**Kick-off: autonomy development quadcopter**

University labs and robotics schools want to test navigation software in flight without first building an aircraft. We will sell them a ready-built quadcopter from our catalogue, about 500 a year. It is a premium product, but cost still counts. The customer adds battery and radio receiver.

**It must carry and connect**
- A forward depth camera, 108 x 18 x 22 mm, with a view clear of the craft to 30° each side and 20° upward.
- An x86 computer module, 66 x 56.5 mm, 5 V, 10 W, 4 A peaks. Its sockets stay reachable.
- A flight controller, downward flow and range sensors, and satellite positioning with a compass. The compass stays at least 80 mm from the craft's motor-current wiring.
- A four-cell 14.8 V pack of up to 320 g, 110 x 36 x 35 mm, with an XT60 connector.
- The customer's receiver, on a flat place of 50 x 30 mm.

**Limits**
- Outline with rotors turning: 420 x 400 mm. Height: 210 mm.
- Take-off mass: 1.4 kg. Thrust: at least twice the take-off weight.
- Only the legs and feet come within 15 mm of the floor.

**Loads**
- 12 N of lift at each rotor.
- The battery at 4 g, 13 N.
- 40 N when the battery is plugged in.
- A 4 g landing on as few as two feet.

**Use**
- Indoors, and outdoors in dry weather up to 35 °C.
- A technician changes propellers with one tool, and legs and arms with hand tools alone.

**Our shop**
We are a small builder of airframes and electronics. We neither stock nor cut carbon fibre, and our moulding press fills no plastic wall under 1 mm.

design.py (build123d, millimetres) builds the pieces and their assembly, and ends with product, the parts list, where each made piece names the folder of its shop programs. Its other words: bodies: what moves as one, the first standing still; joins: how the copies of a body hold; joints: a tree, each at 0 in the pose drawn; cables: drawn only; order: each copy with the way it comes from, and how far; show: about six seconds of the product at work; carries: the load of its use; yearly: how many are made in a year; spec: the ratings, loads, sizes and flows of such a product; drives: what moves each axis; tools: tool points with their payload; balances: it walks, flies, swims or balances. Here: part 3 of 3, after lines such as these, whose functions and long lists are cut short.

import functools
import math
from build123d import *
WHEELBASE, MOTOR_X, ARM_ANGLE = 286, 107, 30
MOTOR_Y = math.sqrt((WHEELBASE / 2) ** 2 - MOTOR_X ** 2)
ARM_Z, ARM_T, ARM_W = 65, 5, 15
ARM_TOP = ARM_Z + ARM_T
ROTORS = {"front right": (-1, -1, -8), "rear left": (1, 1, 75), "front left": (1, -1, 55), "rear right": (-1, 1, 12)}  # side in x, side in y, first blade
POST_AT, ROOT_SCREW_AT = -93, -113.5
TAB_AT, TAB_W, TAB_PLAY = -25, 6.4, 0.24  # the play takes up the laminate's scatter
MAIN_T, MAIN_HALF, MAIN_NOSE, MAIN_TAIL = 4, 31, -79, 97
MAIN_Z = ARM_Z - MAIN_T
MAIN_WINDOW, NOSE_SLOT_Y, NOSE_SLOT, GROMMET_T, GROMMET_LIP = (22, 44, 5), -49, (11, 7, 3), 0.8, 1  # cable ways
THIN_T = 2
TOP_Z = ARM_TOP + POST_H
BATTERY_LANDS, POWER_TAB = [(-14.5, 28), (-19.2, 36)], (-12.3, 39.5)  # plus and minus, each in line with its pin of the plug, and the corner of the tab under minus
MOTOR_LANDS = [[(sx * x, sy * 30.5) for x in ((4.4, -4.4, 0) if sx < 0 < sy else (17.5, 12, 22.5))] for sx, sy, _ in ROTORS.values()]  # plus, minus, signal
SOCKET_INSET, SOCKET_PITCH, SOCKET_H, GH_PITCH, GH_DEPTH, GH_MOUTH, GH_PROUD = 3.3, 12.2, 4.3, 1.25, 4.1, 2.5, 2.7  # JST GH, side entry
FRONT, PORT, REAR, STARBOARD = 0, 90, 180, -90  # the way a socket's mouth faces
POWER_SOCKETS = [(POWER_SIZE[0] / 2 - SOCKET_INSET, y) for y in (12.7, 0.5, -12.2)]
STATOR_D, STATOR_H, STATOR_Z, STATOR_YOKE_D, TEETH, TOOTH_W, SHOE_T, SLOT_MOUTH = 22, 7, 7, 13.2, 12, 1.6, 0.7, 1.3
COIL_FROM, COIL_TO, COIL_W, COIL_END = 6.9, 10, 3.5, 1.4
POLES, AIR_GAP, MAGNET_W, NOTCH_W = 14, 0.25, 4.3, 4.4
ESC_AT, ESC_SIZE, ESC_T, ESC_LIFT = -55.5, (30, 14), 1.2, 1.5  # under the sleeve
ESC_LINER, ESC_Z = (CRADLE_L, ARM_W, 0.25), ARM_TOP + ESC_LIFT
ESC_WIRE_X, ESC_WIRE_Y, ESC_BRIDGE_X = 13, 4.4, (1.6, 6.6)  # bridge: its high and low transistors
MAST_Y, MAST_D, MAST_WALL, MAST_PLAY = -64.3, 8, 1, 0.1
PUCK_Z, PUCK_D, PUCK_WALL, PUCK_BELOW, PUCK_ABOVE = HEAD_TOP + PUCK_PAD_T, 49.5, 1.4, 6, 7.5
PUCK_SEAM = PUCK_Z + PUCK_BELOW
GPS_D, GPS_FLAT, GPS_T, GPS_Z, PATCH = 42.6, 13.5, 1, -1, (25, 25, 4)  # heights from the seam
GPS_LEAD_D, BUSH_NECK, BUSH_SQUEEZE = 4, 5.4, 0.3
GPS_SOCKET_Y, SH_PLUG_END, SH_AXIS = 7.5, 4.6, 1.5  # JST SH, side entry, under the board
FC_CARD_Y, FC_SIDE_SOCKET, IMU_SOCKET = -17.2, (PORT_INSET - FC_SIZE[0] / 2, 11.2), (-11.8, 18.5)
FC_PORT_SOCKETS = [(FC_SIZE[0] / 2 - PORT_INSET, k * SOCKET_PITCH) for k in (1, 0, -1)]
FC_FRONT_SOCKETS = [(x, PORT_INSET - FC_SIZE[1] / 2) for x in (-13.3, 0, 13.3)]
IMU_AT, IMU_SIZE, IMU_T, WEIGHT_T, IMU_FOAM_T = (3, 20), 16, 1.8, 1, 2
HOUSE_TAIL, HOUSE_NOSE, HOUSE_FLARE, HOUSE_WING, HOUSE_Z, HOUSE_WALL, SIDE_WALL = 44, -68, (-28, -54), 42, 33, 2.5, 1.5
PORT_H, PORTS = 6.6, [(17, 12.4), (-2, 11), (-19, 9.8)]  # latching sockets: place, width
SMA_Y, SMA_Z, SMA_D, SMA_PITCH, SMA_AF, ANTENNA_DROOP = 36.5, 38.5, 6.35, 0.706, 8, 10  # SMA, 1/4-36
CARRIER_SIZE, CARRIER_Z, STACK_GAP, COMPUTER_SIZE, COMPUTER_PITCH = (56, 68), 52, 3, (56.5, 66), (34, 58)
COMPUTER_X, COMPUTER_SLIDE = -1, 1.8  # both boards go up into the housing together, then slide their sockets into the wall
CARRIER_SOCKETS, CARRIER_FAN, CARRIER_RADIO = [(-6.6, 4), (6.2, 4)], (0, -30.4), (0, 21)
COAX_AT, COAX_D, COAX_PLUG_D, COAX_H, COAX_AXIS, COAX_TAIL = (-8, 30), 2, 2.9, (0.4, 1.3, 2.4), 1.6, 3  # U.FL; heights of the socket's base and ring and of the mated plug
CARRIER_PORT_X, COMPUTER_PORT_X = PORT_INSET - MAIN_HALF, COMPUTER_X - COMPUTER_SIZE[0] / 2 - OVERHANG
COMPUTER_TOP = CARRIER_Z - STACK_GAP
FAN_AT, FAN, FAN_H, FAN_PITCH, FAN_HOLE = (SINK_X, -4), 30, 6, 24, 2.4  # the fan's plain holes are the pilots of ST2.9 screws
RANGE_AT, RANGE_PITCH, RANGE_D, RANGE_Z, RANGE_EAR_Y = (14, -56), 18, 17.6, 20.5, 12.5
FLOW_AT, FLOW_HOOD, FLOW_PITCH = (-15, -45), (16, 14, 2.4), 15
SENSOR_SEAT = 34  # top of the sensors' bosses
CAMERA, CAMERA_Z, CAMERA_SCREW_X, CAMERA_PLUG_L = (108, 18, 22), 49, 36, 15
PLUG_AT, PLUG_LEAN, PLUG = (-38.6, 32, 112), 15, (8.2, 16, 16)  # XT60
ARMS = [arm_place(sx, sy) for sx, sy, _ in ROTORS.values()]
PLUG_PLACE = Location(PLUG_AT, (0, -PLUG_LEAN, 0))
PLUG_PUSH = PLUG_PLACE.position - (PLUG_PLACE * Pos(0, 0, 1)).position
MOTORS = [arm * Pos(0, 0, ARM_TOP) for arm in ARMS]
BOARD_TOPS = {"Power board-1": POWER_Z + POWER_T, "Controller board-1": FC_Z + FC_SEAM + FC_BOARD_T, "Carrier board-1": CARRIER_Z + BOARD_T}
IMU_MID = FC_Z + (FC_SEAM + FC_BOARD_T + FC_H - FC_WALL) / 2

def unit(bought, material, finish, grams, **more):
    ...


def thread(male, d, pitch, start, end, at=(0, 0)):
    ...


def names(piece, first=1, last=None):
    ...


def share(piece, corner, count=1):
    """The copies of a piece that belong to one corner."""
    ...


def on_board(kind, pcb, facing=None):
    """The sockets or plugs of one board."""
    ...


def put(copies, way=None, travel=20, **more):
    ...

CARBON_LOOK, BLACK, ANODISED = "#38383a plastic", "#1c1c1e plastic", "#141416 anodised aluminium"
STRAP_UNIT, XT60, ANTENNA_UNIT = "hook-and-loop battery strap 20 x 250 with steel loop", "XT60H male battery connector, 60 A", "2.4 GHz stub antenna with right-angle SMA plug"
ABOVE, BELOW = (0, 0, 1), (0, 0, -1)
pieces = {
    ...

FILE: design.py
    "Antenna jack": unit("SMA bulkhead jack with 80 mm coaxial tail", "brass", "gold", 3, threads=[thread(True, SMA_D, SMA_PITCH, 0, 10)]),
    "Jack nut": unit("SMA panel nut 1/4-36", "brass", "gold", 0.4, threads=[thread(False, SMA_D, SMA_PITCH, 0, 2)]),
    "Antenna plug": unit(ANTENNA_UNIT, "brass", "gold", 5, threads=[thread(False, SMA_D, SMA_PITCH, 5.5, 10)]), "Antenna": unit(ANTENNA_UNIT, "TPE", BLACK, 1.5),
    "Battery plug": unit(XT60, "PA6", "#f0b020 plastic", 3.5), "Plug cap": unit(XT60, "PA6", "#77777a plastic", 0.6),
    "Cable tie": unit("cable tie 2.5 x 100", "PA6", BLACK, 0.2, flexible=True),
    "Strap": unit(STRAP_UNIT, "fabric", "#1e1e20 fabric", 6), "Strap loop": unit(STRAP_UNIT, "steel", "nickel", 1.3),
}

bodies, joints, drives, joins, order = {"airframe": []}, [], [], [], []
for n, (name, (sx, sy, _)) in enumerate(ROTORS.items()):
    one = lambda piece: f"{piece}-{n + 1}"
    magnets, inner, outer, plates, leg_screws = share("Magnet", n, POLES), share("Bearing inner ring", n, 2), share("Bearing outer ring", n, 2), share("Leg plate", n, 2), share("Leg screw", n, 6)
    prop = f"Propeller CCW-{n + 1}" if sx == sy else f"Propeller CW-{n - 1}"
    bodies[f"{name} rotor"] = [*map(one, ("Motor shaft", "Bell", "Flux ring", "Shim", "O-ring", "Shaft washer", "Shaft screw", "Propeller nut")), prop, *magnets, *inner]
    joints.append({"name": name, "type": "hinge", "on": "airframe", "moves": f"{name} rotor", "at": [sx * MOTOR_X, sy * MOTOR_Y, ARM_TOP + STATOR_Z], "axis": [0, 0, sx * sy]})
    drives.append({"joint": name, "by": [one("Stator"), magnets[0]], "rated": 0.11, "peak": 0.14, "speed": 25900 * 6})  # 5.5 mN m/A at 20 A, 25 A in bursts
    joins += [[one("Stator"), one("Motor base"), "glue"], [one("Flux ring"), one("Bell"), "glue"], *([m, one("Flux ring"), "glue"] for m in magnets),
              [one("Motor shaft"), one("Bell"), "press"],  # the propeller nut also clamps the bell onto the collar
              *([b, one("Motor base"), "press"] for b in outer),  # onto a shoulder, with retaining compound as well
              *([b, one("Motor shaft"), "press"] for b in inner),
              [one("Press nut"), "Clamp plate-1", "press"],
              [one("Foot"), share("Leg spacer", n, 3)[0], "press"], [one("Sleeve"), one("Arm"), "glue"], [one("Speed controller liner"), one("Arm"), "glue"],
              [one("Speed controller cradle"), one("Speed controller liner"), "glue"], [one("Speed controller"), one("Speed controller cradle"), "glue"], [one("Heat spreader"), one("Sleeve"), "glue"],
              [one("Spreader film"), one("Heat spreader"), "glue"], [one("Gap pad"), one("Spreader film"), "glue"]]  # film and pad stick by their own tack
    across = (ARMS[n] * Pos(0, 1, 0)).position - ARMS[n].position
    order += [  # each bell is spun once its glue has cured, and balanced with putty between the magnets
        {"group": f"{name} spreader", "steps": [put(one("Heat spreader")), put(one("Spreader film"), BELOW), put(one("Gap pad"), BELOW)]},
        {"group": f"{name} bell", "steps": [put(one("Bell")), put(one("Motor shaft"), BELOW), put(one("Flux ring"), BELOW), put(magnets, BELOW), put(one("O-ring"), BELOW), put(one("Shim"), BELOW)]},
        {"group": f"{name} motor", "steps": [put(one("Motor base")), put([outer[0], inner[0]], BELOW), put([outer[1], inner[1]], ABOVE), put([one("Stator"), one("Winding")], ABOVE),
                                             put(f"@{name} bell", ABOVE, 25), put(one("Shaft washer"), BELOW), put(one("Shaft screw"), BELOW)]},
        {"group": f"{name} arm", "steps": [put(one("Arm")), put(f"@{name} motor", ABOVE), put(share("Motor screw", n, 4), BELOW),
                                           put(one("Speed controller liner"), ABOVE), put(one("Speed controller cradle"), ABOVE),
                                           put(one("Speed controller"), ABOVE),  # its six wires are soldered on first, in a vice beside the arm; it goes in cold
                                           put(f"@{name} spreader", ABOVE), put(one("Sleeve"), in_place="wound"), put(plates[0], -across), put(share("Leg spacer", n, 3), across, 30),
                                           put(leg_screws[:3], -across), put(one("Foot"), across, 25), put(plates[1], across), put(leg_screws[3:], across)]}]

joins += [["Controller pad-1", "Deck-1", "glue"], ["Controller pad-1", "Controller base-1", "glue"], ["Puck pad-1", "Mast head-1", "glue"], ["Puck pad-1", "Puck bottom-1", "glue"],
          ["Mast foot-1", "Mast-1", "clamp"], ["Mast head-1", "Mast-1", "clamp"], ["Battery plug-1", "Plug holder-1", "glue"],
          ["Patch antenna-1", "GPS board-1", "glue"], ["Patch antenna-1", "GPS board-1", "solder"],  # the tape carries it, the pin feeds it
          ["Dock header-1", "Carrier board-1", "solder"], ["Dock header-1", "Computer-1", "press"], ["Coax plug-1", "Computer-1", "press"],  # their contacts' springs grip
          ["Puck lens-2", "Puck top-1", "glue"],
          ["Thermal pad-1", "Heat sink-1", "glue"],  # it sticks by its own tack
          ["Inertial cushion-1", "Controller board-1", "glue"], *([f"Inertial weight-{k}", other, "glue"] for k in (1, 2) for other in (f"Inertial cushion-{k}", "Inertial unit-1")),
          *([i, "Housing-1", "press"] for i in names("Housing insert", 1, 6) + names("Small insert", 1, 8)), ["Holder insert-1", "Plug holder-1", "press"],  # knurled, and melted in
          *(join for pcb in BOARD_TOPS for s, p in zip(on_board("Socket", pcb), on_board("Plug", pcb)) for join in ([s, pcb, "solder"], [p, s, "press"])),  # a thumb latch holds each plug
          ["Camera plug-1", "Depth camera-1", "press"], ["Boot stick-1", "Computer ports-1", "press"],  # held by the sockets' springs and pulled by hand
          ["Cable tie-1", "Bay standoff-4", "tie"], ["Cable tie-1", "Plug holder-1", "tie"],
          *([s, "Top plate-1", "tie"] for s in names("Strap", 1, 2))]  # threaded through the slots and closed by hook and loop

order += [
    {"group": "clamp", "steps": [put("Clamp plate-1"), put(names("Press nut", 1, 4), ABOVE)]},
    {"group": "flight controller", "steps": [put("Controller board-1"), put(on_board("Socket", "Controller board-1"), ABOVE),
                                             *(put(c, ABOVE) for c in ("Inertial cushion-1", "Inertial weight-1", "Inertial unit-1", "Inertial weight-2", "Inertial cushion-2", "Controller cover-1")),
                                             put("Controller base-1", BELOW), put(names("Controller screw", 1, 4), BELOW)]},
    {"group": "receiver", "steps": [put("GPS board-1"), put("Patch antenna-1", ABOVE)]},  # the pin is soldered from below, on the bench
    {"group": "puck", "steps": [put("Puck bottom-1"), put("@receiver", ABOVE), put([*names("Puck lens", 1, 2), "Lead bush-1"], ABOVE), put("Puck top-1", ABOVE), put(names("Puck screw", 1, 3), BELOW)]},
    {"group": "tray", "steps": [put("Sensor tray-1"), put(["Range sensor-1", "Flow sensor-1", "Fan-1"], ABOVE), put(names("Sensor screw", 1, 4), ABOVE), put(names("Fan screw", 1, 4), BELOW)]},
    {"group": "sink", "steps": [put("Heat sink-1"), put("Thermal pad-1", ABOVE)]},
    {"group": "power", "steps": [put("Power board-1"), put(on_board("Socket", "Power board-1"), ABOVE)]},
    {"group": "module", "steps": [put(["Computer-1", "Computer ports-1"]), put("Coax plug-1", ABOVE)]},  # both antenna tails are plugged before docking; their jacks hang below until the boards are in
    {"group": "computer", "steps": [put("Carrier board-1"), put("Dock header-1", BELOW), put(on_board("Socket", "Carrier board-1"), ABOVE),  # these are reflowed with the board's parts
                                    put(on_board("Plug", "Carrier board-1", FRONT), (0, -1, 0), 5), put(names("Board spacer", 1, 4), BELOW), put("@module", BELOW)]},
    {"group": "camera", "steps": [put(["Depth camera-1", "Camera window-1", *names("Camera lens", 1, 3), "Camera projector-1"]), put("Camera plug-1", (-1, 0, 0))]},
    {"group": "housing", "steps": [put("Housing-1"), put(names("Housing insert", 1, 6), ABOVE), put(names("Small insert", 1, 8), BELOW, 30), put("@camera", (0, -1, 0)), put(names("Camera screw", 1, 2), (0, 1, 0), 9),
                                   put("@computer", path=[[COMPUTER_SLIDE, 0, 0], [0, 0, -30]]), put(names("Computer screw", 1, 4), BELOW, 30),
                                   put(on_board("Plug", "Carrier board-1", STARBOARD), (-1, 0, 0), 8),
                                   *(step for k, s in ((1, -1), (2, 1)) for step in (put(f"Antenna jack-{k}", (-s, 0, 0), 10.5), put(f"Jack nut-{k}", (s, 0, 0)))),
                                   put("@sink", BELOW), put(names("Heat sink screw", 1, 2), BELOW), put("@tray", BELOW), put(names("Tray screw", 1, 4), BELOW)]},
    {"group": "battery plug", "steps": [put("Plug holder-1"), put("Holder insert-1", BELOW), put(["Battery plug-1", "Plug cap-1"], PLUG_PUSH)]},
    {"group": "lid", "steps": [put("Top plate-1"), *(put([f"Strap-{k}", f"Strap loop-{k}"], in_place="threaded") for k in (1, 2))]},
    put("Main plate-1"), put(["Window grommet-1", "Nose grommet-1"], ABOVE), *(put(f"@{name} arm", ABOVE, 90) for name in ROTORS), put("@clamp", ABOVE), put(names("Arm screw", 1, 4), BELOW),
    put(names("Bay standoff", 1, 4), ABOVE), put(names("Arm screw", 5, 8), BELOW),
    put("Mast foot-1", ABOVE), put(names("Mast screw", 1, 4), BELOW), put(names("Mast nut", 1, 4), ABOVE),
    put(names("Lower pillar", 1, 4), ABOVE), put(names("Pillar screw", 1, 4), BELOW), put("@housing", BELOW, 45), put(names("Housing screw", 1, 6), ABOVE),
    put("@power", ABOVE, 45),  # the arms' and the battery's wires are soldered to it by hand now, while it lies open
    put(on_board("Plug", "Power board-1"), (1, 0, 0), 5), put(names("Upper pillar", 1, 4), ABOVE), put("Deck-1", ABOVE, 30), put(names("Deck screw", 1, 4), ABOVE),
    put("Controller pad-1", ABOVE, 30), put("@flight controller", ABOVE, 30),
    put(on_board("Plug", "Controller board-1", PORT), (1, 0, 0), 5), put(on_board("Plug", "Controller board-1", FRONT), (0, -1, 0), 5), put("@battery plug", ABOVE, 30), put("Cable tie-1", in_place="tied"),
    put("@lid", ABOVE), put([*names("Top screw", 1, 4), "Holder screw-1"], ABOVE),
    put("Mast-1", ABOVE), put("Clamp screw-1", (-1, 0, 0), 9), put("Mast head-1", ABOVE), put("Clamp screw-2", (1, 0, 0), 9), put("Puck pad-1", ABOVE), put("@puck", ABOVE),
    *(put([f"Antenna plug-{k}", f"Antenna-{k}"], (s, 0, 0)) for k, s in ((1, -1), (2, 1))), put("Boot stick-1", (-1, 0, 0)),
    put([*names("Propeller CCW", 1, 2), *names("Propeller CW", 1, 2)], ABOVE), put(names("Propeller nut", 1, 4), ABOVE),
]


def lead(d, colour, *corners):
    """A cable along straight runs; each corner is rounded as far as its two runs allow."""
    corners = [Vector(c) for c in corners]
    runs = [b - a for a, b in zip(corners, corners[1:])]
    room = [run.length / (1 + (0 < k < len(runs) - 1)) for k, run in enumerate(runs)]
    stations = [(corners[0], runs[0])]
    for k, corner in enumerate(corners[1:-1]):
        reach = min(room[k:k + 2])
        stations += [(corner - runs[k].normalized() * reach, runs[k]), (corner + runs[k + 1].normalized() * reach, runs[k + 1])]
    stations.append((corners[-1], runs[-1]))
    stations = [s for k, s in enumerate(stations) if k in (0, len(stations) - 1) or min((s[0] - other[0]).length for other in (stations[k - 1], stations[-1])) > 1]
    return {"d": d, "finish": f"{colour} plastic", "through": [["airframe", [round(v, 2) for v in at], [round(v, 3) for v in way.normalized()]] for at, way in stations]}


# Battery rail: the user's 4S pack, 14.8 V (16.8 full), about 17 A in hover, by the XT60 and 12 AWG to the power board's lands and shunts, 800 uF and a clamp. Unplugging is the only isolation.
#   The motors' rail has no fuse, since one that blew would drop the craft: the flight controller reads current and voltage, holds the current to 60 A and lands on a low pack. Each converter has a 3 A fuse.
#   Each motor: its speed controller (20 A steady, 25 A in bursts), fed by 16 AWG red and black from the power board, white signal from flight controller outputs 1 to 4, three 20 AWG phases.
#   The rotor's angle is read from back-EMF; there is no encoder or brake. The puck's safety button holds all four outputs off.
# 5.3 V 3 A, converter on the power board: through a diode, which keeps USB power off the battery rail, the flight controller. That feeds the GPS puck (serial, I2C, button),
#   the flow and range sensors (serial), the receiver and the I2C socket through four switches that each limit at 0.85 A, so that a shorted lead leaves the processor running.
#   Its 3.3 V 2 A converter feeds processor, card and inertial unit, the satellite socket through a 0.1 A switch and the puck's button through 470 ohms.
# 5 V 5 A, converter on the carrier, fed with 2 A at most from the battery rail by three 1 A contacts a pole, behind an ideal diode that keeps a bench adaptor in the computer's jack off that rail:
#   computer with boot stick 2.2 A (4 A in peaks), camera 0.6 A (USB 2, limited at 1 A), fan 0.12 A (low-side switch), telemetry module 0.25 A (3.3 V), and the spare sockets behind a 0.5 A fuse.
# 1.8 V, regulator on the carrier: the computer's side of the level translators. One serial lead, at 3.3 V, joins carrier and flight controller.
POWER_TOP, ESC_TOP, UNDER_POWER, PLUG_END = BOARD_TOPS["Power board-1"], ESC_Z + ESC_T, ARM_Z + 3, GH_MOUTH + GH_PROUD
POWER_MOUTH, FC_MOUTH, CARRIER_MOUTH = (top + SOCKET_H / 2 - 0.3 for top in BOARD_TOPS.values())
CAMERA_LEAD = Vector(-CAMERA[0] / 2 - CAMERA_PLUG_L, HOUSE_NOSE - CAMERA[1] / 2, CAMERA_Z)
SHEATH_END = Vector(-MAIN_HALF - 3.5, -36, MAIN_Z + 1.7)
GPS_PLUG = Vector(0, MAST_Y + GPS_SOCKET_Y + SH_PLUG_END, PUCK_SEAM + GPS_Z - SH_AXIS)
GPS_SHEATH = Vector(0, MAST_Y + PUCK_D / 2 - 4, PUCK_SEAM)
JACK_TAIL_X, TAIL_LOOP_Y, COAX_Z, RADIO_Z = MAIN_HALF - SIDE_WALL - 6, HOUSE_TAIL - HOUSE_WALL - 2, COMPUTER_TOP + COAX_AXIS, CARRIER_MOUTH + 0.5
cables = []
for colour, pin, land in zip(("red", "black"), (-3.6, 3.6), BATTERY_LANDS):
    start, bend = ((PLUG_PLACE * Pos(0, pin, -PLUG[2] - drop)).position for drop in (7, 20))
    cables.append(lead(4.4, colour, start, bend, (land[0], bend.Y, bend.Z)))
for arm_at, (sx, sy, _), lands in zip(ARMS, ROTORS.values(), MOTOR_LANDS):
    on_arm = lambda *at: (arm_at * Pos(*at)).position
    if sx < 0 < sy:  # round the battery's lands: red and white in front of the standoff, black behind it
        turns = ((44.5, 77, (0, 6, 76.5)), (45.5, 76.5, (-12.5, -13.5, 75)), (53.5, 76.5, (-4, 6.5, 72.5)))
        ways = [[(x, y, z), on_arm(*Vector(POST_AT, 0) + at_post)] for (x, _), (y, z, at_post) in zip(lands, turns)]
    else:
        turns = (((10, 76.5), (7.5, 77.5)), ((6.5, 76.5), (6, 73.5)), ((13.5, 77.5), (5.5, 70)))
        ways = [[on_arm(POST_AT + along, -sx * sy * aside, z) for along, (aside, z) in zip((-7, 4), pair)] for pair in turns]
    for d, colour, land, v, way in zip((2.9, 2.9, 1.9), ("red", "black", "white"), lands, (ESC_WIRE_Y, -ESC_WIRE_Y, 0), ways):
        cables.append(lead(d, colour, (*land, POWER_TOP + d / 2), *way, on_arm(ESC_AT - 22, v, ESC_TOP + d / 2), on_arm(ESC_AT - ESC_WIRE_X, v, ESC_TOP + d / 2)))
    for k in (-1, 0, 1):
        cables.append(lead(1.8, "black", on_arm(ESC_AT + ESC_WIRE_X, k * ESC_WIRE_Y, ESC_TOP + 0.9), on_arm(ESC_AT + 18, k * ESC_WIRE_Y, ESC_TOP + 0.9), on_arm(TAB_AT - 6, k * 2.6, ARM_TOP + 0.9),
                           on_arm(-13.5, k * 1.8, ARM_TOP + 0.9), on_arm(-8.5, k * 1.8, ARM_TOP + STATOR_Z - COIL_END - 0.5)))
power_edge, controller_edge = (row[0][0] + PLUG_END for row in (POWER_SOCKETS, FC_PORT_SOCKETS))
carrier_row, controller_row = (row[0][1] - PLUG_END for row in (CARRIER_SOCKETS, FC_FRONT_SOCKETS))
(_, lowest), (supply_x, _), (link_x, _) = POWER_SOCKETS[2], *CARRIER_SOCKETS
cables += [lead(1.2, colour, (power_edge, y, POWER_MOUTH), (power_edge + 4.5, y, POWER_MOUTH), (power_edge + 4.5, y_up, FC_MOUTH), (controller_edge, y_up, FC_MOUTH))  # flat leads: six-way supply, five-way motor signals
           for colour, (_, y), (_, y_up) in zip(("red", "black"), POWER_SOCKETS, FC_PORT_SOCKETS)]
cables += [
    lead(1.2, "red", (power_edge, lowest, POWER_MOUTH), (power_edge + 4.5, lowest, POWER_MOUTH), (power_edge + 4.5, lowest, UNDER_POWER), (supply_x, lowest, UNDER_POWER),
         (supply_x, lowest + 3, CARRIER_MOUTH), (supply_x, carrier_row, CARRIER_MOUTH)),
    lead(1.2, "black", (controller_edge, lowest, FC_MOUTH), (power_edge + 6.5, lowest, FC_MOUTH), (power_edge + 6.5, lowest - 4, UNDER_POWER - 0.6), (link_x, lowest - 4, UNDER_POWER - 0.6),
         (link_x, lowest + 3, CARRIER_MOUTH), (link_x, carrier_row, CARRIER_MOUTH)),
    lead(GPS_LEAD_D, "black", GPS_SHEATH, (0, MAST_Y + 42, PUCK_SEAM), (4, MAST_Y + 41, PUCK_SEAM - 26), (13, MAST_Y + 1, TOP_Z + 20),
         (12, MAST_Y - 2, FC_MOUTH - 8), (0, controller_row, FC_MOUTH)),
    *(lead(0.8, colour, GPS_PLUG + (k * 4.5, 0, 0), GPS_PLUG + (k * 4.5, 2, 0), GPS_SHEATH + (k, -2, 0), GPS_SHEATH + (k, 0, 0))
      for colour, k in (("red", -1), ("black", 1))),  # the outer two of its ten cores, inside the puck
    *(lead(1.2, colour, (x, controller_row, FC_MOUTH), (x, NOSE_SLOT_Y, FC_MOUTH), (x / 5, NOSE_SLOT_Y, ARM_TOP + 4), (x / 5, NOSE_SLOT_Y, CARRIER_Z), (sensor[0], sensor[1] + 2, SENSOR_SEAT + 9), (sensor[0], sensor[1] + 2, SENSOR_SEAT + 1.5))
      for colour, (x, _), sensor in zip(("black", "red"), FC_FRONT_SOCKETS[::2], (FLOW_AT, RANGE_AT))),
    lead(1, "red", (0, CARRIER_FAN[1] - 2.5, CARRIER_MOUTH - 0.6), (0, CARRIER_FAN[1] - 7, CARRIER_MOUTH - 0.6), (0, CARRIER_FAN[1] - 7, HOUSE_Z), (FAN_AT[0], FAN_AT[1] - FAN / 2, HOUSE_Z)),
    *(lead(0.2, "orange", (IMU_AT[0] - IMU_SIZE / 2, y, IMU_MID), (IMU_AT[0] - IMU_SIZE / 2 - 1.4, y, IMU_MID), (IMU_SOCKET[0] + 4.8, y, FC_MOUTH - 1), (IMU_SOCKET[0] + 3.4, y, FC_MOUTH - 1))
      for y in (IMU_SOCKET[1] - 2, IMU_SOCKET[1] + 2)),  # supply and return edges of the flex tail
    lead(3.2, "black", CAMERA_LEAD, CAMERA_LEAD + (-14, 0, -1), CAMERA_LEAD + (-13, 17, 13.7), (SHEATH_END.X, -58, SHEATH_END.Z), SHEATH_END),  # tucked between arm and housing
    *(lead(1, colour, SHEATH_END + (0, 0, k * 0.6), (SHEATH_END.X - 3, PORTS[2][0] + k * 1.9, CARRIER_MOUTH), (CARRIER_PORT_X - PLUG_END, PORTS[2][0] + k * 1.9, CARRIER_MOUTH))
      for colour, k in (("red", -1), ("black", 1))),  # its cores, bare of the sheath
    lead(1.1, "grey", (-JACK_TAIL_X, SMA_Y, SMA_Z), (-17, SMA_Y, SMA_Z), (-13, TAIL_LOOP_Y, COAX_Z - 8), (20, TAIL_LOOP_Y, COAX_Z - 8), (20, TAIL_LOOP_Y, COAX_Z),
         (COAX_AT[0], TAIL_LOOP_Y, COAX_Z), (COAX_AT[0], COAX_AT[1] + COAX_TAIL, COAX_Z)),  # Wi-Fi antenna; the slack of both tails lies behind the boards
    lead(1.1, "grey", (JACK_TAIL_X, SMA_Y, SMA_Z), (18, SMA_Y, SMA_Z), (18, SMA_Y, RADIO_Z - 9), (-20, SMA_Y, RADIO_Z - 9), (-20, SMA_Y, RADIO_Z),
         (5, SMA_Y, RADIO_Z), (5, CARRIER_RADIO[1] + 8, RADIO_Z)),  # telemetry antenna
]

product = {
    "name": "Autonomy development quadcopter",
    "yearly": 500,
    "pieces": pieces, "bodies": bodies, "joins": joins, "joints": joints, "drives": drives, "cables": cables, "order": order,
    "balances": True,
    "carries": [{"on": ["Top plate-1"], "newtons": 13}],  # the battery at 4 g
    "tools": [{"on": "Top plate-1", "at": [0, 0, TOP_Z + THIN_T], "payload_kg": 0.32}],  # the battery
    "show": [*({"move": {name: 360}, "seconds": 0.6} for name in ROTORS), {"move": {name: 3240 for name in ROTORS}, "seconds": 3.6, "steady": True}],
    "spec": {"grams": 893 + 17, "volts": 14.8,
             "loads": [{"on": "Arm-1", "newtons": 12, "way": [0, 0, 1], "at": list(MOTORS[0].position)},
                       {"on": "Battery plug-1", "newtons": 40, "way": list(PLUG_PUSH), "at": list(PLUG_AT)}]},  # plugging in
}
